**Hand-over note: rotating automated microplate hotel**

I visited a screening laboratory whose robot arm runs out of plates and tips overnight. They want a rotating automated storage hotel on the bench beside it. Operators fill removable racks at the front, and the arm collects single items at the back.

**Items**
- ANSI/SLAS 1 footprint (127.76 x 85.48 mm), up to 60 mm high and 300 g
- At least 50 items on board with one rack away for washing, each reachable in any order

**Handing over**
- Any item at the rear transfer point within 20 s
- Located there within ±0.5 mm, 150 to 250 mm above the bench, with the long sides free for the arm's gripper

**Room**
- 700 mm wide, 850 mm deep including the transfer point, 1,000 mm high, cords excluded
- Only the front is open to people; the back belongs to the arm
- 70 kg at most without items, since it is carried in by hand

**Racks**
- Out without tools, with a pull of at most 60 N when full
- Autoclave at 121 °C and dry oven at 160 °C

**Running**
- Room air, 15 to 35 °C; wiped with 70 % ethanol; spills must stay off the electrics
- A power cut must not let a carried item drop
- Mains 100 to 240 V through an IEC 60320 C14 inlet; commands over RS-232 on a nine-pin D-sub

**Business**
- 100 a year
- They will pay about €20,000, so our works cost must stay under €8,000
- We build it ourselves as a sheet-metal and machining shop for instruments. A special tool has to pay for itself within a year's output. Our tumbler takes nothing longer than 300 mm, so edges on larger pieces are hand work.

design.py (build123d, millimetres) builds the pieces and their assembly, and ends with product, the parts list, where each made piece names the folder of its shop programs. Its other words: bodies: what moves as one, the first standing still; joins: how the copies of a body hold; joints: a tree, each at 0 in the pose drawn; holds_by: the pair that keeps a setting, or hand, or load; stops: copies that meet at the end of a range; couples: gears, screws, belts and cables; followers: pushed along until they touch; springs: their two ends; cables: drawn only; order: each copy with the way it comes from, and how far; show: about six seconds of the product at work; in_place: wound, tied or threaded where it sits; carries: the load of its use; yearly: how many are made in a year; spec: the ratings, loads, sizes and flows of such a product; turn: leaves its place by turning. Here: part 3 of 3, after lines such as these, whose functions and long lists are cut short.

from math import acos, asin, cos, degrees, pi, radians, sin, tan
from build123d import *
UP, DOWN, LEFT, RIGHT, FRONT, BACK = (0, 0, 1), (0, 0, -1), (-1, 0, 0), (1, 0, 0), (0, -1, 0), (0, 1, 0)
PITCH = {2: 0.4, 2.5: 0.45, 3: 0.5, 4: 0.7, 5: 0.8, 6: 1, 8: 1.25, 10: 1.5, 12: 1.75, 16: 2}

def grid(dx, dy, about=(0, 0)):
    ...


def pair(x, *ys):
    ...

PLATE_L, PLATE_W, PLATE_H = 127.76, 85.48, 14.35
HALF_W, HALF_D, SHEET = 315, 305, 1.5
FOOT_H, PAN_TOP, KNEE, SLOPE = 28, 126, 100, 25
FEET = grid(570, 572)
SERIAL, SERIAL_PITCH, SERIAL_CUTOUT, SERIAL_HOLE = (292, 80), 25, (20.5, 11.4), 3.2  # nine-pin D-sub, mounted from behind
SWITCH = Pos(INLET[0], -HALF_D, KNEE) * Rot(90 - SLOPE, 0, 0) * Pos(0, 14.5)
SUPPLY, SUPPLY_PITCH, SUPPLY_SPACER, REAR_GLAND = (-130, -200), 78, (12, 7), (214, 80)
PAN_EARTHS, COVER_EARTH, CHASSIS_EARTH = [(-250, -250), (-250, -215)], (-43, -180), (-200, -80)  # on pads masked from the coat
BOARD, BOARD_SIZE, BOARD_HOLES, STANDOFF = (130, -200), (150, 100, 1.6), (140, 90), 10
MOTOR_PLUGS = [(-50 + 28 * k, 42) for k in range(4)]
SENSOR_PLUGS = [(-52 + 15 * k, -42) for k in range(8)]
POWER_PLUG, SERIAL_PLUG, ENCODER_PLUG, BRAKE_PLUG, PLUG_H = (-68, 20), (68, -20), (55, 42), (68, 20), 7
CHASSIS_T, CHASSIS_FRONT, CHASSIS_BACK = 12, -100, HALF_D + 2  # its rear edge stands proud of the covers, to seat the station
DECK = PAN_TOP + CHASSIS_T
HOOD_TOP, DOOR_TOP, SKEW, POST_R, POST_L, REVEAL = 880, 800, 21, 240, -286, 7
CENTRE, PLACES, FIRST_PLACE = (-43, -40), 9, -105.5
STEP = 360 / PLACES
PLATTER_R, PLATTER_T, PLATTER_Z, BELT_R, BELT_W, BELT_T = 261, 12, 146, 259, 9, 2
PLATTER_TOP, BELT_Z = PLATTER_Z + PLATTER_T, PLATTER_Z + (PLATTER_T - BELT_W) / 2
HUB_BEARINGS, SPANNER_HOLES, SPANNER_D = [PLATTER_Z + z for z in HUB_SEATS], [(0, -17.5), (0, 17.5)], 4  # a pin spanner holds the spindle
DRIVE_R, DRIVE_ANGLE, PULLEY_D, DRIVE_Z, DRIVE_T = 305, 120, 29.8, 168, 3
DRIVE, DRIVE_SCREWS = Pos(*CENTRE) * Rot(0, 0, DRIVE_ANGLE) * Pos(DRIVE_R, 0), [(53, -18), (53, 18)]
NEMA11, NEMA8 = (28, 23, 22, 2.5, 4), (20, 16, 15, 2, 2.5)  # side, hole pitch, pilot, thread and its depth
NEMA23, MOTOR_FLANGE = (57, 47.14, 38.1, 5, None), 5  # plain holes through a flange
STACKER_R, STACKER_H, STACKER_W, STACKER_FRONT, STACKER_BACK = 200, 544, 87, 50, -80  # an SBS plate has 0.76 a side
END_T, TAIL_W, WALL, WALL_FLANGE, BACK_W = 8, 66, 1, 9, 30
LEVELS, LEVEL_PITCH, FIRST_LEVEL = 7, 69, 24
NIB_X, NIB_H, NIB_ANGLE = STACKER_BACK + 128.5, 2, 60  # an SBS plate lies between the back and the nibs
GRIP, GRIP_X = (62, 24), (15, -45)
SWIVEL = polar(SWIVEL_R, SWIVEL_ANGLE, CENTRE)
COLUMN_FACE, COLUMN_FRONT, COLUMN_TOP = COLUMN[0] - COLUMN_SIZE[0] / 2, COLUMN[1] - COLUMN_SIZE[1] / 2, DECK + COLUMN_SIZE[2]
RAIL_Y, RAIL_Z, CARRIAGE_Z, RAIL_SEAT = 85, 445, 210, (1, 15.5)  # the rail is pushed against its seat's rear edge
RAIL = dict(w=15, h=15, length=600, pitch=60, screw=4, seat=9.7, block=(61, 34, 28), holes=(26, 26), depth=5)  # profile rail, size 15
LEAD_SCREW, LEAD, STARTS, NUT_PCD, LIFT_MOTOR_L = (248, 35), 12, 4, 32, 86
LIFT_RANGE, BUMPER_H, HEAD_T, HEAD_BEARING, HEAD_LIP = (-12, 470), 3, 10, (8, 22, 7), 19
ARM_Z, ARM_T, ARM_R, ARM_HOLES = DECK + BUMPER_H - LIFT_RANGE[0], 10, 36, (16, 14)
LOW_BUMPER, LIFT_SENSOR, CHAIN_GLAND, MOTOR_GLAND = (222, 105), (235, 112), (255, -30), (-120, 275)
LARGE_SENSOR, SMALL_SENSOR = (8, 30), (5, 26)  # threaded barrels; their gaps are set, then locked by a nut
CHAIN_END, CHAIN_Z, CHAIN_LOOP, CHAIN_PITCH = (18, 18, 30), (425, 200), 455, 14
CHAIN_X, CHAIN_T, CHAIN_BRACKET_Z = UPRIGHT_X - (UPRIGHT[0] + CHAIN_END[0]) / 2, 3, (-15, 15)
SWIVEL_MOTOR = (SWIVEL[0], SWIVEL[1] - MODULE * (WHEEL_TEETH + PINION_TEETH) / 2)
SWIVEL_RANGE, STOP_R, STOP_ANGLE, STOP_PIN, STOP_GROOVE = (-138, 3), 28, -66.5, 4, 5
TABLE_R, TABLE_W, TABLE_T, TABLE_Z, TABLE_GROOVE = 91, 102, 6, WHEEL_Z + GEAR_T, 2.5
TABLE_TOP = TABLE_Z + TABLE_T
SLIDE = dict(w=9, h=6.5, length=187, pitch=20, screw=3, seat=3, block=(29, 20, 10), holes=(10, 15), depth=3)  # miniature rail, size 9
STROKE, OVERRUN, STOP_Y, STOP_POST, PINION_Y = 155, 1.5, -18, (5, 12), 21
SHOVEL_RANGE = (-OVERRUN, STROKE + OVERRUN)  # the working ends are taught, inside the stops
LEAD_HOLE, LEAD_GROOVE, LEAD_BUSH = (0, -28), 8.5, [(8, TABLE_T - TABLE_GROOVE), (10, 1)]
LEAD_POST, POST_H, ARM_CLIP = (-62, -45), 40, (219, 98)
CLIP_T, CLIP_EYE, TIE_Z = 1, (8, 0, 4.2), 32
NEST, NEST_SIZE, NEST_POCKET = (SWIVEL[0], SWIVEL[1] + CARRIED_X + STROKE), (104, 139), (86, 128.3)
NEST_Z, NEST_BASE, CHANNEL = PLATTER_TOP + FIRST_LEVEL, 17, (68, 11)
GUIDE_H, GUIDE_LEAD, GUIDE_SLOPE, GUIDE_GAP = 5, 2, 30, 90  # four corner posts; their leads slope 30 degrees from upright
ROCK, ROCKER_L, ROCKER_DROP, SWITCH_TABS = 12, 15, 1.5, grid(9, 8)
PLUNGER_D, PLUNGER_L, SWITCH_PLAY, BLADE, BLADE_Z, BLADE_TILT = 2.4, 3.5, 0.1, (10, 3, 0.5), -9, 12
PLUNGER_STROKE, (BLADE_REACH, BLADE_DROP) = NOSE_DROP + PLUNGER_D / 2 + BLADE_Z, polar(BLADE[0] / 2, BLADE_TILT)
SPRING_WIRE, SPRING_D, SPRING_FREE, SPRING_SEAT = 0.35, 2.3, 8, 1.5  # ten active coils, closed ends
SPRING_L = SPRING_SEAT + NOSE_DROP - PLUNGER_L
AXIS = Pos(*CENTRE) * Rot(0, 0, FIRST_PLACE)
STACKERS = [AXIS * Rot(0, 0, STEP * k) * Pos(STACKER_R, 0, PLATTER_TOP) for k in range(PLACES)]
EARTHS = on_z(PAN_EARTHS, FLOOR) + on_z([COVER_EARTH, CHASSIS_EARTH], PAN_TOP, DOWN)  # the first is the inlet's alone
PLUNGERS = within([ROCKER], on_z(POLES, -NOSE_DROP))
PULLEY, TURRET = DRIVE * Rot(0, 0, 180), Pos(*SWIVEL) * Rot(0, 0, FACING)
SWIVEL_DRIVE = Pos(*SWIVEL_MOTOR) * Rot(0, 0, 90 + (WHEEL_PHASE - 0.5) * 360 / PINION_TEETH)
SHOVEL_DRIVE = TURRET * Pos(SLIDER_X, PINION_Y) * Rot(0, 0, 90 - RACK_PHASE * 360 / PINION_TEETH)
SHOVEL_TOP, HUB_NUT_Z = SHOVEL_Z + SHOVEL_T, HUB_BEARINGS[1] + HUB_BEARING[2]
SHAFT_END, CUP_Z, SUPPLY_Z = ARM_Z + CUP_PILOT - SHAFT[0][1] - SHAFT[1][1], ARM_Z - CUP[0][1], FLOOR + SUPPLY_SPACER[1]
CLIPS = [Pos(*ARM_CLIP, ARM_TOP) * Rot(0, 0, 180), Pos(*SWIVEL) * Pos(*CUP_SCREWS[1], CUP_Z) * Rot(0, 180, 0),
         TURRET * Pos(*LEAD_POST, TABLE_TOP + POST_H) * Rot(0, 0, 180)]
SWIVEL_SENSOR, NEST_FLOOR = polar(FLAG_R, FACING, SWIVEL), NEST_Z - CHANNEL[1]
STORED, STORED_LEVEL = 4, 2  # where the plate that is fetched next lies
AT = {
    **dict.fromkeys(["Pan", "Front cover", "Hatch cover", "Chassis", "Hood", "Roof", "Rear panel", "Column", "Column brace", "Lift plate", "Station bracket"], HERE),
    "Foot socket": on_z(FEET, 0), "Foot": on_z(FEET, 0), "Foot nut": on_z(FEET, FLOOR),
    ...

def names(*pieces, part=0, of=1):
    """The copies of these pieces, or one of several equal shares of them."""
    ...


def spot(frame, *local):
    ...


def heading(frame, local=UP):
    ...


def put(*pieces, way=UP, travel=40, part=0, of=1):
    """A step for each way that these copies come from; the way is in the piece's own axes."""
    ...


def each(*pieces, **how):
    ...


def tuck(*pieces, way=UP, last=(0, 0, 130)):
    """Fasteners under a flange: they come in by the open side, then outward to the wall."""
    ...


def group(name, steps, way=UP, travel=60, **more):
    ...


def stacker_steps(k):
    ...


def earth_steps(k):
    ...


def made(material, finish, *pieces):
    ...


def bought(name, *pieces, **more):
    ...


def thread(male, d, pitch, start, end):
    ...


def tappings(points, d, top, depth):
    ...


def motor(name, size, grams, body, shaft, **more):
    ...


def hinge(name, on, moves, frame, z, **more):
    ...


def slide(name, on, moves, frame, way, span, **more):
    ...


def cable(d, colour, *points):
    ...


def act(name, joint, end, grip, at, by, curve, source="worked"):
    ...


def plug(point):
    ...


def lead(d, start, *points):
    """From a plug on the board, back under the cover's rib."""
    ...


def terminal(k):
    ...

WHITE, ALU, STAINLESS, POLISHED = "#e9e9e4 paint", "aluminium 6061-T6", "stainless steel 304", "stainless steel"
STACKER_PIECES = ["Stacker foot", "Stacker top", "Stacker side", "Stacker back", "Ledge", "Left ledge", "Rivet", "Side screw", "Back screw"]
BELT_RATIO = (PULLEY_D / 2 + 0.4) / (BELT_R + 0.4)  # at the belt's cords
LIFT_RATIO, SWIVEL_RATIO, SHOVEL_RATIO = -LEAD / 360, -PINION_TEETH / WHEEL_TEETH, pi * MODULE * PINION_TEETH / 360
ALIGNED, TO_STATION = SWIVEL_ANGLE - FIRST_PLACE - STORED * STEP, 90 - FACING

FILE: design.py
M8_BARREL, M5_BARREL = (dict(finish="steel", material="stainless steel", threads=[thread(True, d, pitch, (0, 0, 0), (0, 0, -length))])
                        for (d, length), pitch in ((LARGE_SENSOR, 1), (SMALL_SENSOR, 0.5)))
OVER_NEST = {"lift motor": GUIDE_H / LIFT_RATIO, "swivel motor": TO_STATION / SWIVEL_RATIO}
BLACK = dict(finish="black plastic", material="PA6")
CHAIN_Y = COLUMN_FRONT - CHAIN_T - CHAIN_END[0] / 2
TO_CHAIN = [((*CHAIN_GLAND, PAN_TOP - 20), UP), ((*CHAIN_GLAND, DECK + 28), UP), ((CHAIN_X + 6, CHAIN_Y - 4, CHAIN_Z[0] - 60), UP)]
CHAIN = [((CHAIN_X, CHAIN_Y, CHAIN_Z[0] + CHAIN_END[2] / 2), UP), ((CHAIN_X, CHAIN_Y, CHAIN_LOOP), UP),
         ((CHAIN_X, (CHAIN_Y + RAIL_Y) / 2, CHAIN_LOOP + (RAIL_Y - CHAIN_Y) / 2), BACK), ((CHAIN_X, RAIL_Y, CHAIN_LOOP), DOWN),
         ("lift", (CHAIN_X, RAIL_Y, CHAIN_Z[1] + CHAIN_END[2] / 2), DOWN)]
BY_ARM = [("lift", spot(CLIPS[0], *CLIP_EYE), BACK), ("lift", (SWIVEL[0] - 26, SWIVEL[1] - 85, ARM_Z + 5), (-1, 2, 0)),
          ("lift", (SWIVEL[0] - 42, SWIVEL[1] - 52, ARM_Z + 4), BACK), ("lift", (SWIVEL[0] - 42, SWIVEL[1] - 38, ARM_Z - 8), DOWN)]
TO_TABLE = [*BY_ARM, ("lift", (SWIVEL[0] - 32, SWIVEL[1] - 24, CUP_Z - 4), (1, 1, 0)), ("lift", spot(CLIPS[1], *CLIP_EYE), BACK),
            ("lift", (SWIVEL[0] - 12, SWIVEL[1], SHAFT_END - 7), RIGHT), ("lift", (*SWIVEL, SHAFT_END), UP), ("table", (*SWIVEL, TABLE_Z - 3), UP),
            *[("table", spot(TURRET, 0, y, TABLE_Z + 1.2), heading(TURRET, FRONT)) for y in (-5, LEAD_HOLE[1] + 4)],
            ("table", spot(TURRET, *LEAD_HOLE, TABLE_TOP), UP)]
TO_SHOVEL = [("table", spot(TURRET, -40, -38, TABLE_TOP + 3), heading(TURRET, LEFT)), ("table", spot(TURRET, LEAD_POST[0] - 6, LEAD_POST[1] - 5, TABLE_TOP + 25), UP),
             ("table", spot(CLIPS[2], *CLIP_EYE), heading(TURRET, BACK)), ("shovel", spot(AT["Cable tie"][0], 0, -NEMA8[0] / 2 - 1, 0), UP)]
LIFT_END = ("lift", (CHAIN_X, RAIL_Y, CHAIN_Z[1] - CHAIN_END[2] / 2), DOWN)
INLET_PIN = [(spot(AT["Mains inlet"][0], x, y, -28), BACK) for x, y in ((-7, 3), (7, 3), (0, 7))]
SWITCH_TAB = [spot(SWITCH, x, y, -18) for x, y in SWITCH_TABS]
MAINS_SWITCH = f"two-pole rocker switch 250 V 6 A, snap-in, operating force 5 N, with compression springs of 2 N/mm, free length {SPRING_FREE}"
CLICKS = list(zip(names("Switch plunger"), names("Contact blade")))
STORED_LEDGES = [names(ledge, part=STORED, of=PLACES)[STORED_LEVEL] for ledge in ("Ledge", "Left ledge")]
STORED_HEEL, STORED_TILT = AT["Microplate"][1] * Pos(-PLATE_L / 2, 0), 1.5  # by hand, a plate is tipped up over the nibs and drawn out
INLET_TAG, BOND_TAG, COVER_TAG, CHASSIS_TAG = (spot(tag, -4, 0, 0.4) for tag in EARTHS)

product = {
    "name": "Microplate carousel hotel",
    "yearly": 100,
    "pieces": {
        **made("steel DC01", WHITE, "Pan", "Front cover", "Hatch cover", "Blanking plate", "Hood", "Roof", "Rear panel"),
        **made("steel DC01", "zinc steel", "Motor bracket", "Chain bracket"),
        **made(STAINLESS, POLISHED, "Stacker side", "Stacker back", "Ledge", "Left ledge", "Shovel"),
        **made("stainless steel 303", POLISHED, "Spindle", "Swivel shaft", "Swivel pinion", "Shovel pinion"),
        **made(ALU, "aluminium", "Chassis", "Hub", "Inner spacer", "Hub cap", "Platter", "Key", "Nip guard", "Stacker foot", "Stacker top", "Column", "Column brace",
               "Column head", "Lift plate", "Lift arm", "Bearing cup", "Table", "Plate guide", "Station bracket", "Nest"),
        **made("PP V0", "grey plastic", "Drip tray"),
        **made("brass C360", "brass", "Swivel wheel", "Rack"),
        **made("FR4", "green", "Board"),
        **bought("levelling foot 30 mm, M10, with M6 stud", "Foot socket", finish="#e9e9e4 plastic", material="PA6", grams=20,
                 threads=[thread(True, 6, 1, (0, 0, FOOT_H), (0, 0, FOOT_H + 10)), thread(False, 10, 1.5, (0, 0, 10), (0, 0, FOOT_H - 3))]),
        **bought("levelling foot 30 mm, M10, with M6 stud", "Foot", finish="#e9e9e4 plastic", material="PA6", grams=15,
                 threads=[thread(True, 10, 1.5, (0, 0, 9), (0, 0, 23))]),
        **bought("mains inlet IEC 60320 C14 250 V with fuse T 2 A", "Mains inlet", grams=20, **BLACK),
        **bought(MAINS_SWITCH, "Switch body", grams=4, **BLACK),
        **bought(MAINS_SWITCH, "Rocker", finish="#0f8f78 plastic", material="PC", grams=1),
        **bought(MAINS_SWITCH, "Switch plunger", **BLACK), **bought(MAINS_SWITCH, "Contact blade", finish="brass", material="brass C260"),
        **bought(MAINS_SWITCH, "Switch spring", finish="steel", material="spring steel"),
        **bought("D-sub 9 panel connector, RS-232", "Serial socket", finish="dark grey plastic", material="steel", grams=8,
                 threads=[thread(False, 2.85, 0.635, (x, y, 0), (x, y, -4)) for x, y in pair(SERIAL_PITCH / 2, 0)]),
        **bought("D-sub jack screw 4-40", "Jack screw", finish="steel", material="steel", threads=[thread(True, 2.85, 0.635, (0, 0, 0), (0, 0, -5))]),
        **bought("snap-in hole plug 6.5", "Hole plug", finish="black plastic", material="LDPE"),
        **bought("snap-in hole plug 80", "Floor plug", finish="black plastic", material="LDPE"),
        **bought("hexagon weld nut DIN 929 M3", "Inlet nut", finish="steel", material="steel", threads=tappings([(0, 0)], 3, 3, 3.55)),
        **bought("self-adhesive closed-cell EPDM foam strip 6 x 3", "Cover seal", finish="black rubber", material="foam"),
        **bought("plain spacer 3.2 x 12 x 7", "Supply spacer", finish="aluminium", material="aluminium"),
        **bought("press-in ball plunger 4 x 11, ball 3, stroke 1, 9 to 14 N", "Catch body", "Catch ball", finish=POLISHED, material="stainless steel 303"),
        **bought("round-head rivet 3 x 3, set flush", "Rivet", finish=POLISHED, material=STAINLESS, set=True),
        **bought("P-clip 6", "Lead clip", **BLACK), **bought("push-in cable bush 6 for an 8 mm hole", "Lead bush", **BLACK), **bought("cable tie 2.5 x 100", "Cable tie", **BLACK),
        **bought("hexagon spacer M3 x 40, male and female", "Lead post", finish=POLISHED, material="stainless steel 303",
                 threads=[thread(True, 3, PITCH[3], (0, 0, 0), (0, 0, -5)), *tappings([(0, 0)], 3, POST_H, 7)]),
        **bought("enclosed power supply 100-240 V to 24 V 100 W with mains filter", "Power supply", finish="aluminium", material="aluminium", grams=340,
                 threads=tappings(pair(SUPPLY_PITCH / 2, 0), 3, 3, 3)),
        **bought("ring terminal M4", "Earth tag", finish="steel", material="copper"),
        **bought("serrated lock washer 4.3 x 8", "Earth washer", finish="steel", material=STAINLESS),
        **bought("inductive sensor M8x1, flush, 3 mm on all metals, 24 V NPN", "Deck sensor", **M8_BARREL),
        **bought("inductive sensor M5x0.5, flush, 1 mm on all metals, 24 V NPN", "Swivel sensor", **M5_BARREL),
        **bought("diffuse optical sensor M5x0.5, 20 mm, 24 V NPN", "Nest sensor", **M5_BARREL),
        **bought("flat diffuse optical sensor 22 x 8 x 8, 20 mm, 24 V NPN", "Shovel sensor", "Plate sensor", grams=5, **BLACK),
        **bought("round threaded spacer M3, 5 x 12", "Shovel stop", finish=POLISHED, material="stainless steel 303", threads=tappings([(0, 0)], 3, STOP_POST[1], STOP_POST[1])),
        **motor("stepper motor NEMA 23, 24 V 1.5 A, 1 N m", NEMA23, 700, "Carousel motor", "Carousel motor shaft"),
        **motor("stepper motor NEMA 23, 24 V 1.5 A, 0.3 N m, with lead screw Tr12x12 P3, encoder and power-off brake 0.12 N m, at most 86 long", NEMA23, 750,
                "Lift motor", "Lead screw", threads=[thread(True, 12, LEAD / STARTS, (0, 0, 5), (0, 0, COLUMN_TOP - PAN_TOP))]),
        **motor("stepper motor NEMA 11, 24 V 0.6 A, 0.06 N m, shaft 5 cut to 14", NEMA11, 110, "Swivel motor", "Swivel motor shaft"),
        **motor("stepper motor NEMA 8, 24 V 0.6 A, 0.04 N m, shaft 4 x 10", NEMA8, 80, "Shovel motor", "Shovel motor shaft"),
        **bought("flanged lead screw nut Tr12x12 P3", "Lead nut", finish="brass", material="bronze", threads=[thread(False, 12, LEAD / STARTS, (0, 0, 0), (0, 0, 25))]),
        **bought("timing pulley HTD 3M, 32 teeth, bore 6.35", "Pulley", finish="aluminium", material="aluminium",
                 threads=[thread(False, 4, 0.7, (10, 0, BELT_W + 5), (3, 0, BELT_W + 5))]),
        **bought("timing belt HTD 3M, 9 wide, 1686 long", "Belt", finish="black rubber", material="rubber"),
        **bought("linear guide rail size 15, 600 long", "Lift rail", finish="steel", material="hardened steel"),
        **bought("linear guide ball carriage size 15", "Lift carriage", finish="steel", material="hardened steel", grams=180,
                 threads=tappings(grid(*RAIL["holes"]), 4, RAIL["block"][2], RAIL["depth"])),
        **bought("miniature guide rail size 9, 187 long", "Shovel rail", finish="steel", material="hardened stainless steel"),
        **bought("miniature guide ball carriage size 9", "Shovel carriage", finish="steel", material="hardened stainless steel", grams=16,
                 threads=tappings(grid(*SLIDE["holes"]), 3, SLIDE["block"][2], SLIDE["depth"])),
        **bought("cable chain end link 18 x 18", "Chain end", grams=6, **BLACK),
        **bought("96-well microplate, SBS", "Microplate", finish="clear", material="PS", grams=65, prop=True),
        **bought("BEARING 6004", "Hub bearing inner", "Hub bearing outer"),
        **bought("BEARING 6901", "Swivel bearing inner", "Swivel bearing outer"),
        **bought("BEARING 608", "Head bearing inner", "Head bearing outer"),
        **bought("GLAND M12", "Motor gland", "Rear gland"),
        **bought("GLAND M16", "Chain gland"),
        **bought("FOOT 10x3", "Bumper"),
        **{piece: {"bought": size, "finish": POLISHED, "material": STAINLESS} for size, pieces in {
            "ISO7380 M3x6": ["Side screw", "Back screw", "Board screw", "Clip screw"], "ISO7380 M3x12": ["Supply screw"],
            "ISO7380 M3x8": ["Sensor screw", "Chain screw", "Inlet screw"],
            "ISO4762 M4x30": ["Guard screw"], "ISO4762 M5x20": ["Brace screw"], "ISO10642 M3x25": ["Guide screw"], "ISO2338 4x18": ["Key pin"], "ISO2338 6x20": ["Column pin"],
            "ISO7380 M4x10": ["Cover screw", "Panel screw", "Hatch screw", "Earth screw", "Hood screw", "Chain bracket screw", "Tray screw"],
            "ISO4762 M2x4": ["Shovel motor screw"], "ISO4762 M2.5x10": ["Swivel motor screw"],
            "ISO4762 M3x5": ["Shovel screw"], "ISO4762 M3x8": ["Shovel rail screw", "Stop screw"], "ISO4762 M3x12": ["Rack screw"], "ISO4762 M3x25": ["Cup screw"],
            "ISO4762 M4x14": ["Carousel motor screw", "Carriage screw", "Lead nut screw", "Lift motor screw"],
            "ISO4762 M4x20": ["Lift rail screw"], "ISO4762 M5x12": ["Chassis screw"], "ISO4762 M5x16": ["Station screw", "Hub screw"],
            "ISO4762 M6x16": ["Bracket screw"], "ISO4762 M6x20": ["Head screw"], "ISO4762 M6x25": ["Column screw"],
            "ISO10642 M3x14": ["Table screw", "Key screw"], "ISO10642 M4x12": ["Nest screw"], "ISO10642 M5x20": ["Arm screw"],
            "ISO4026 M2.5x3": ["Pinion set screw"], "ISO4026 M4x6": ["Pulley set screw"], "ISO2338 4x8": ["Stop pin"],
            "STANDOFF M3x10": ["Standoff"], "STUD M3x8": ["Blank stud"], "STUD M4x10": ["Earth stud"], "ISO7089 M3": ["Supply washer"],
            "CLINCH M4": ["Pan nut M4", "Hood nut"], "CLINCH M5": ["Pan nut M5"], "ISO4032 M3": ["Blank nut"], "ISO4032 M4": ["Earth nut"],
            "ISO4032 M6": ["Foot nut"], "ISO4032 M16": ["Spindle nut"], "ISO4035 M12x1.5": ["Gland nut"], "ISO4035 M8x1": ["Deck sensor nut"],
            "ISO4035 M5x0.5": ["Swivel sensor nut", "Nest sensor nut"], "ISO10511 M4": ["Carousel motor nut"], "ISO7040 M10": ["Swivel nut"], "ISO7040 M12": ["Hub nut"],
            "ISO7089 M6": ["Bracket washer"], "spacer ring 10.2 x 15 x 3": ["Swivel ring"], "ISO7089 M12": ["Hub washer"], "ISO7089 M16": ["Spindle washer"],
        }.items() for piece in pieces},
    },
    "bodies": {
        "frame": ["Pan-1"],
        "rocker": names("Rocker", "Switch spring"),
        **{plunger.lower(): [plunger] for plunger in names("Switch plunger")},
        **{foot.lower(): [foot] for foot in names("Foot")},
        "pulley": names("Pulley", "Pulley set screw", "Carousel motor shaft"),
        "carousel": names("Platter", "Hub", "Hub cap", "Hub bearing outer", "Hub screw", "Key", "Key screw", "Key pin", "Catch body") + names("Catch ball")[1:]
        + [copy for k in range(1, PLACES) for copy in names(*STACKER_PIECES, part=k, of=PLACES)],
        "stacker": names(*STACKER_PIECES, of=PLACES),
        "catch ball": ["Catch ball-1"],
        "lead screw": names("Lead screw", "Head bearing inner"),
        "lift": names("Lift arm", "Lift plate", "Arm screw", "Lift carriage", "Carriage screw", "Lead nut", "Lead nut screw", "Bearing cup", "Cup screw",
                      "Swivel bearing outer", "Swivel motor", "Swivel motor screw", "Swivel sensor", "Swivel sensor nut")
        + names("Chain end", "Chain screw", part=1, of=2) + ["Lead clip-1", "Lead clip-2", "Clip screw-1"],
        "swivel pinion": ["Swivel motor shaft-1", "Swivel pinion-1", "Pinion set screw-1"],
        "table": names("Table", "Table screw", "Swivel wheel", "Stop pin", "Swivel shaft", "Swivel bearing inner", "Swivel ring", "Swivel nut",
                       "Rack", "Rack screw", "Shovel rail", "Shovel rail screw", "Shovel sensor", "Plate sensor", "Sensor screw", "Plate guide", "Guide screw", "Lead post", "Lead bush")
        + ["Lead clip-3", "Clip screw-2"],
        "shovel": names("Shovel", "Shovel carriage", "Shovel screw", "Shovel stop", "Stop screw", "Shovel motor", "Shovel motor screw", "Cable tie"),
        "shovel pinion": ["Shovel motor shaft-1", "Shovel pinion-1", "Pinion set screw-2"],
        "carried plate": ["Microplate-1"],
        "stored plate": ["Microplate-2"],
    },
    "joins": [  # set screws, and screws on the carousel and the handler, go in with threadlocker
        *[[copy, "Pan-1", "press"] for copy in names("Pan nut M4", "Pan nut M5", "Standoff") + names("Earth stud")[:2]],
        *[[copy, "Blanking plate-1", "press"] for copy in names("Blank stud")], *[[copy, "Pan-1", "weld"] for copy in names("Inlet nut")],
        *[[copy, "Hood-1", "press"] for copy in names("Hood nut")[:-1]], [names("Hood nut")[-1], "Roof-1", "press"],
        ["Roof-1", "Hood-1", "weld"],  # TIG, ground flush; the pan's corners are welded too, within one piece
        ["Earth stud-3", "Front cover-1", "press"], ["Hole plug-1", "Pan-1", "snap"], ["Switch body-1", "Pan-1", "snap"],
        ["Hub cap-1", "Hub-1", "rests"], ["Stop pin-1", "Swivel wheel-1", "press"],
        ["Floor plug-1", "Pan-1", "snap"], ["Cover seal-1", "Chassis-1", "glue"], ["Cable tie-1", "Shovel motor-1", "tie"], ["Lead bush-1", "Table-1", "press"],
        *[[copy, "Platter-1", "press"] for copy in names("Key pin")], *[[copy, "Chassis-1", "press"] for copy in names("Column pin")],
        *[[catch, key, "press"] for catch, key in zip(names("Catch body"), names("Key"))],
        *[[copy, "Hub-1", "press"] for copy in names("Hub bearing outer")], ["Head bearing outer-1", "Column head-1", "press"],
        *[[copy, "Bearing cup-1", "press"] for copy in names("Swivel bearing outer")],
        ["Head bearing inner-1", "Lead screw-1", "press"],  # a push fit that lets the screw's end float
        ["Bumper-1", "Chassis-1", "glue"], ["Bumper-2", "Column head-1", "glue"],
        *[[copy, "Platter-1", "rests"] for copy in names("Stacker foot")[1:]],
    ],

    "joints": [
        {"name": "power", "type": "hinge", "on": "frame", "moves": "rocker", "at": spot(SWITCH, 0, 0, 0), "axis": heading(SWITCH, BACK),
         "range": [0, 2 * ROCK], "holds_by": CLICKS[0]},
        *[slide(plunger.lower(), "rocker", plunger.lower(), place, UP, [0, PLUNGER_STROKE + SWITCH_PLAY]) for plunger, place in zip(names("Switch plunger"), PLUNGERS)],
        hinge("carousel motor", "frame", "pulley", DRIVE, BELT_Z),
        hinge("carousel", "frame", "carousel", AXIS, HUB_BEARINGS[0]),
        hinge("lift motor", "frame", "lead screw", Pos(*LEAD_SCREW), PAN_TOP, range=[v / LIFT_RATIO for v in LIFT_RANGE[::-1]],
              holds_by=["Lead screw-1", "Lift motor-1"]),
        slide("lift", "frame", "lift", AT["Lift carriage"][0], RIGHT, LIFT_RANGE),
        hinge("swivel motor", "lift", "swivel pinion", SWIVEL_DRIVE, ARM_Z, range=[v / SWIVEL_RATIO for v in SWIVEL_RANGE[::-1]]),
        hinge("swivel", "lift", "table", TURRET, ARM_Z, range=SWIVEL_RANGE),
        hinge("shovel motor", "shovel", "shovel pinion", SHOVEL_DRIVE, SHOVEL_TOP, range=[v / SHOVEL_RATIO for v in SHOVEL_RANGE], after=OVER_NEST),
        slide("shovel", "table", "shovel", AT["Shovel carriage"][0], RIGHT, SHOVEL_RANGE),
        *[{"name": "level " + foot.lower(), "type": "screw", "on": "frame", "moves": foot.lower(), "at": [*at, 0], "axis": DOWN, "pitch": 1.5,
           "range": [-240, 720]} for foot, at in zip(names("Foot"), FEET)],
        slide("stacker", "carousel", "stacker", STACKERS[0], UP, [0, 15], loose=True, after={"catch": 0.7}),  # its foot presses the ball back as it rises
        slide("catch", "carousel", "catch ball", AT["Catch ball"][0], DOWN, [-0.25, 0.75]),
        slide("carried plate", "shovel", "carried plate", AT["Microplate"][0], UP, [0, 10], comes_out=True,
              after={**OVER_NEST, "shovel motor": STROKE / SHOVEL_RATIO}),
        {**slide("stored plate", "carousel", "stored plate", STORED_HEEL * Rot(0, -STORED_TILT, 0), RIGHT, {"slide": [0, 130], "turn": [0, STORED_TILT]}, comes_out=True,
                 after={"carousel motor": -STORED * STEP / BELT_RATIO, "stored plate.turn": STORED_TILT}), "type": "turn-slide", "about": heading(STORED_HEEL, FRONT)},
    ],
    "couples": [
        {"follows": "carousel", "drive": "carousel motor", "between": ["Platter-1", "Pulley-1"], "belt": "Belt-1"},  # a friction drive on the rim: the index sensors correct its creep
        {"follows": "lift", "drive": "lift motor", "ratio": LIFT_RATIO, "starts": STARTS, "between": ["Lead nut-1", "Lead screw-1"]},
        {"follows": "swivel", "drive": "swivel motor", "ratio": SWIVEL_RATIO, "between": ["Swivel wheel-1", "Swivel pinion-1"]},
        {"follows": "shovel", "drive": "shovel motor", "ratio": SHOVEL_RATIO, "between": ["Rack-1", "Shovel pinion-1"]},
    ],
    "followers": [{"joint": "catch", "between": ["Catch ball-1", "Stacker foot-1"], "toward": -1},
                  *[{"joint": plunger.lower(), "between": [plunger, blade], "toward": -1} for plunger, blade in CLICKS]],
    "springs": [{"copy": spring, "from": [plunger.lower(), spot(place, 0, 0, 0)], "to": ["rocker", spot(place, 0, 0, SPRING_L)]}
                for spring, plunger, place in zip(names("Switch spring"), names("Switch plunger"), AT["Switch spring"])],
    "stops": [
        *[{"joint": "power", "at": at, "between": ["Rocker-1", "Switch body-1"]} for at in (0, 2 * ROCK)],
        {"joint": "lift", "at": LIFT_RANGE[0], "between": ["Lift arm-1", "Bumper-1"]}, {"joint": "lift", "at": LIFT_RANGE[1], "between": ["Lift plate-1", "Bumper-2"]},
        *[{"joint": "swivel", "at": at, "between": ["Stop pin-1", "Lift arm-1"]} for at in SWIVEL_RANGE],
        *[{"joint": "shovel", "at": at, "between": ["Shovel stop-1", "Table-1"]} for at in SHOVEL_RANGE],
    ],
    "cables": [
        cable(2, "brown", INLET_PIN[0], (SWITCH_TAB[0], heading(SWITCH))), cable(2, "blue", INLET_PIN[1], (SWITCH_TAB[1], heading(SWITCH))),
        cable(2, "brown", (SWITCH_TAB[2], heading(SWITCH, DOWN)), terminal(0)), cable(2, "blue", (SWITCH_TAB[3], heading(SWITCH, DOWN)), terminal(1)),
        cable(2, "green", INLET_PIN[2], (INLET_TAG, RIGHT)), cable(2, "green", (BOND_TAG, LEFT), terminal(2)),
        cable(2, "green", (BOND_TAG, UP), ((*SUPPLY, 100), RIGHT), (COVER_TAG, UP)),
        cable(2, "green", (BOND_TAG, UP), ((CHASSIS_EARTH[0] - 15, CHASSIS_FRONT, 80), BACK), (CHASSIS_TAG, UP)),
        *[cable(2, colour, (terminal(k)[0], UP), ((SUPPLY[0], SUPPLY[1] + 5 * k, 80), RIGHT), (plug((POWER_PLUG[0], POWER_PLUG[1] + y))[0], DOWN))
          for k, colour, y in ((4, "red", 2.5), (6, "black", -2.5))],
        cable(4, "grey", plug(SERIAL_PLUG), (spot(AT["Serial socket"][0], 0, 0, -12), FRONT)),
        lead(4, MOTOR_PLUGS[0], ((0, 100, 70), BACK), ((*MOTOR_GLAND, PAN_TOP - 20), UP), ((*MOTOR_GLAND, DECK + 25), UP),
             (spot(DRIVE, 0, -NEMA23[0] / 2, DRIVE_Z + 45), heading(DRIVE, BACK))),
        *[lead(4, start, ((LEAD_SCREW[0], LEAD_SCREW[1] - NEMA23[0] / 2, PAN_TOP - drop), BACK))
          for start, drop in ((MOTOR_PLUGS[1], 35), (BRAKE_PLUG, 58), (ENCODER_PLUG, 78))],
        *[lead(3, SENSOR_PLUGS[k], ((BOARD[0] + SENSOR_PLUGS[k][0], 70, 70), BACK), (spot(place, 0, 0, -LARGE_SENSOR[1]), UP))
          for k, place in enumerate(AT["Deck sensor"])],
        lead(3, SENSOR_PLUGS[4], ((150, 100, 50), BACK), *[((REAR_GLAND[0], HALF_D + y, REAR_GLAND[1]), BACK) for y in (-20, 25)],
             ((*NEST, NEST_FLOOR - SMALL_SENSOR[1]), UP)),
        cable(16, "black", *CHAIN),  # cable chain 16 x 16, R45, its links
        # From the post to the shovel's motor the leads are one coiled cord, always taut and behind the plate; it is drawn plain
        *[lead(2, start, *TO_CHAIN, *CHAIN, LIFT_END, *end) for start, end in (
            *[((MOTOR_PLUGS[2][0] + 2 * side, MOTOR_PLUGS[2][1]), [*BY_ARM, ("lift", (SWIVEL_MOTOR[0] - NEMA11[0] / 2, SWIVEL_MOTOR[1] + side, ARM_Z - 20), RIGHT)])
              for side in (-1, 1)],  # a pair to each coil
            *[((MOTOR_PLUGS[3][0] + 2 * side, MOTOR_PLUGS[3][1]), [*TO_TABLE, *TO_SHOVEL, ("shovel", spot(AT["Shovel motor"][0], side, 6, -38), DOWN)]) for side in (-1, 1)],
            (SENSOR_PLUGS[5], [*BY_ARM, ("lift", spot(AT["Swivel sensor"][0], 0, 0, -SMALL_SENSOR[1]), UP)]),
            (SENSOR_PLUGS[6], [*TO_TABLE, ("table", spot(AT["Shovel sensor"][0], -4, 0, 2), heading(TURRET, LEFT))]),
            (SENSOR_PLUGS[7], [*TO_TABLE, ("table", spot(AT["Plate sensor"][0], -4, 0, 2), heading(TURRET, RIGHT))]))],
    ],
    "order": [
        *put("Pan"), *tuck("Inlet nut"), *put("Standoff", way=DOWN), *put("Foot socket", "Foot", way=DOWN), *tuck("Pan nut M5", "Pan nut M4", "Foot nut"),
        *earth_steps(0), *earth_steps(1), *each("Mains inlet", "Inlet screw", "Hole plug", travel=32),
        {"put": names("Switch body", "Rocker", "Switch plunger", "Switch spring", "Contact blade"), "from": heading(SWITCH), "travel": 25},
        *tuck("Serial socket", way=DOWN), *put("Jack screw"),
        *group("blank", put("Blanking plate") + put("Blank stud", way=DOWN), FRONT), *tuck("Blank nut"),
        *each("Supply spacer", "Power supply", "Supply washer", "Supply screw", "Board", "Board screw", "Rear gland", "Gland nut"),
        *group("deck", [
            *each("Chassis", "Spindle", "Spindle washer", "Spindle nut"), *put("Lift motor", "Lead screw", way=DOWN, travel=670),
            *put("Lift motor screw", travel=70), *each("Column pin", "Column", "Column screw"), *put("Column brace", way=FRONT), *put("Brace screw", travel=100),
            *each("Chain gland", "Motor gland"), *put("Deck sensor", way=DOWN), *each("Deck sensor nut", "Drip tray", "Tray screw"), *put("Cover seal", way=DOWN),
            *each("Earth tag", "Earth washer", part=3, of=4), *put("Earth screw"),
            *put("Bumper", way=DOWN, of=2), *put("Lift rail", travel=5), *put("Lift rail screw", travel=22)], travel=120),
        *put("Chassis screw"),
        *group("cover", put("Front cover") + earth_steps(2), FRONT, 210), *put("Cover screw"),
        *group("handler", [
            *each("Lift arm", "Lift plate", "Arm screw", "Lead nut", "Lead nut screw"),
            *group("swivel drive", put("Swivel motor", "Swivel motor shaft") + put("Swivel pinion") + put("Pinion set screw", of=2), DOWN), *put("Swivel motor screw"),
            *group("cup", put("Bearing cup") + [step for k, way in enumerate((DOWN, UP))
                                                for step in put("Swivel bearing inner", "Swivel bearing outer", way=way, part=k, of=2)], DOWN),
            *put("Lead clip", part=1, of=3), *put("Cup screw"), *put("Swivel sensor", way=DOWN), *each("Swivel sensor nut", "Swivel shaft", "Swivel ring", "Swivel nut", travel=50),
            *group("wheel", put("Swivel wheel") + put("Stop pin", way=DOWN)), *group("table", each("Table", "Lead bush", "Rack", "Rack screw")),
            *each("Table screw", "Shovel rail", "Shovel rail screw", "Shovel sensor", "Plate sensor", "Sensor screw"), *put("Shovel carriage", way=LEFT),
            *group("shovel", put("Shovel") + each("Shovel stop", "Stop screw") + put("Shovel motor", "Shovel motor shaft", way=DOWN)
                   + each("Shovel motor screw", "Shovel pinion") + put("Pinion set screw", part=1, of=2)), *put("Shovel screw"),
            *each("Plate guide", "Guide screw", "Lead post"), *put("Lead clip", of=3), *put("Lead clip", part=2, of=3), *put("Clip screw"),
            {"put": ["Cable tie-1"], "in_place": "tied"},
            *put("Lift carriage", way=DOWN), *put("Carriage screw"), *each("Chain end", "Chain screw", part=1, of=2)], travel=660),
        *group("head", put("Column head") + put("Head bearing inner", "Head bearing outer") + put("Bumper", way=DOWN, part=1, of=2)),
        *each("Head screw", "Chain bracket", "Chain bracket screw"), *each("Chain end", "Chain screw", of=2),
        *group("carousel", [
            *put("Hub"), *put("Hub bearing inner", "Hub bearing outer", travel=50, part=1, of=2), *put("Inner spacer", way=DOWN, travel=90),
            *put("Hub bearing inner", "Hub bearing outer", way=DOWN, of=2), *put("Platter", way=DOWN), *each("Hub screw", "Key pin"),
            *[step for k in range(PLACES) for step in group(f"key {k + 1}", put("Key", part=k, of=PLACES) + put("Catch body", "Catch ball", part=k, of=PLACES))],
            *put("Key screw")], travel=130),
        *each("Hub washer", "Hub nut", "Hub cap"),
        *group("drive", put("Motor bracket") + put("Carousel motor", "Carousel motor shaft", way=DOWN) + each("Carousel motor screw", "Carousel motor nut", travel=90)
               + put("Pulley", way=DOWN) + put("Pulley set screw")),
        {"put": ["Belt-1"], "in_place": "wound"}, *each("Bracket washer", "Bracket screw"),  # an endless belt, rolled into its groove
        {"put": names("Nip guard"), "from": UP, "travel": 40}, *put("Guard screw"), *put("Microplate", of=2),
        *[step for k in range(PLACES) for step in stacker_steps(k)],
        {"put": ["Microplate-2"], "path": [[0, 0, 2 * NIB_H], heading(STORED_HEEL, (135, 0, 0))]},
        *group("hood", each("Hood", "Roof") + tuck("Hood nut", last=(0, 0, -760)), travel=750),
        {"put": names("Hood screw")[:2], "path": [[0, 0, 300], [40, 0, 0], [0, 200, 0]]},
        {"put": names("Hood screw")[2:], "path": [[0, 0, 680], [-40, 0, 0], [0, 400, 0]]},
        *put("Station bracket", way=BACK), *each("Station screw", "Nest", "Nest screw"), *put("Nest sensor", way=DOWN), *put("Nest sensor nut"),
        {"put": ["Rear panel-1"], "path": [[0, 0, 60], [0, 150, 0]]}, *put("Panel screw"),  # it lifts out from behind the station
        *put("Hatch cover", way=BACK), *put("Hatch screw"), *put("Floor plug", travel=10),
    ],
    "carries": [{"on": ["Shovel-1"], "newtons": 3}, {"on": STORED_LEDGES, "newtons": 3}, {"on": ["Nest-1"], "newtons": 10}],
    "spec": {
        "size": [2 * HALF_W, None, HOOD_TOP], "grams": 60000, "volts": 230, "watts": 100, "range_c": [15, 35],  # the mass is estimated, the watts are the supply's
        "mates": [["Nest-1", "SBS nest"]],
        "wetted": ["Stacker foot-1", "Stacker side-1", "Ledge-1"], "meets": ["water", "ethanol", "autoclave"],
        "work": [{"drive": "lift motor", "by": "motor", "out": "lift", "travel": LIFT_RANGE[1] - LIFT_RANGE[0], "newtons": 30, "rated": 300},
                 {"drive": "carousel motor", "by": "motor", "out": "carousel", "travel": 360 * BELT_RATIO, "newtons": 3000, "rated": 1000},
                 {"drive": "swivel motor", "by": "motor", "out": "swivel", "travel": SWIVEL_RANGE[1] - SWIVEL_RANGE[0], "newtons": 100, "rated": 60},
                 {"drive": "shovel motor", "by": "motor", "out": "shovel", "travel": STROKE, "newtons": 2, "rated": 40}],
        "acts": [
            act("lift", "stacker", 15, "Stacker top-1", spot(STACKERS[0], sum(GRIP_X) / 2, 0, STACKER_H - END_T / 2),
                [["Stacker foot-1", "Key-1"], "the bought ball plunger's spring"], [[0, 31], [1.2, 16], [2.5, 16], [4, 12.6], [15, 12.6]]),
            act("slide a plate out of its level", "stored plate.slide", 130, "Microplate-2", spot(AT["Microplate"][1], PLATE_L / 2 - 10, 0, PLATE_H / 2),
                [["Microplate-2", ledge] for ledge in STORED_LEDGES], [[0, 0.12], [2, 0.1], [130, 0.1]]),
            act("key press", "power", 2 * ROCK, "Rocker-1", spot(AT["Rocker"][0], ROCKER_L / 2 - 1, 0, 3.8), [*CLICKS, *names("Switch spring")],
                [[0, 5], [6, 4.2], [10, 3.6], [ROCK, 1.1], [14, -1.1], [18, -1.7], [2 * ROCK, -2.2]]),
            act("take the plate from the transfer station", "carried plate", 10, "Microplate-1", spot(AT["Microplate"][0], 0, 0, PLATE_H / 2),
                ["its weight"], [[0, 0.65], [10, 0.65]]),
        ],
    },
    "show": [
        {"move": {"power": 2 * ROCK}, "seconds": 0.3},
        {"move": {"carousel motor": (ALIGNED - 2 * STEP) / BELT_RATIO, "lift motor": 3 * LEVEL_PITCH / LIFT_RATIO}, "seconds": 2},
        {"move": {"shovel motor": STROKE / SHOVEL_RATIO}, "seconds": 0.7}, {"move": {"shovel motor": 0}, "seconds": 0.7},
        {"move": OVER_NEST, "seconds": 2},
        {"move": {"shovel motor": STROKE / SHOVEL_RATIO}, "seconds": 0.7},
        {"move": {"lift motor": (NEST_Z - SHOVEL_TOP) / LIFT_RATIO}, "seconds": 0.3},
    ],
}
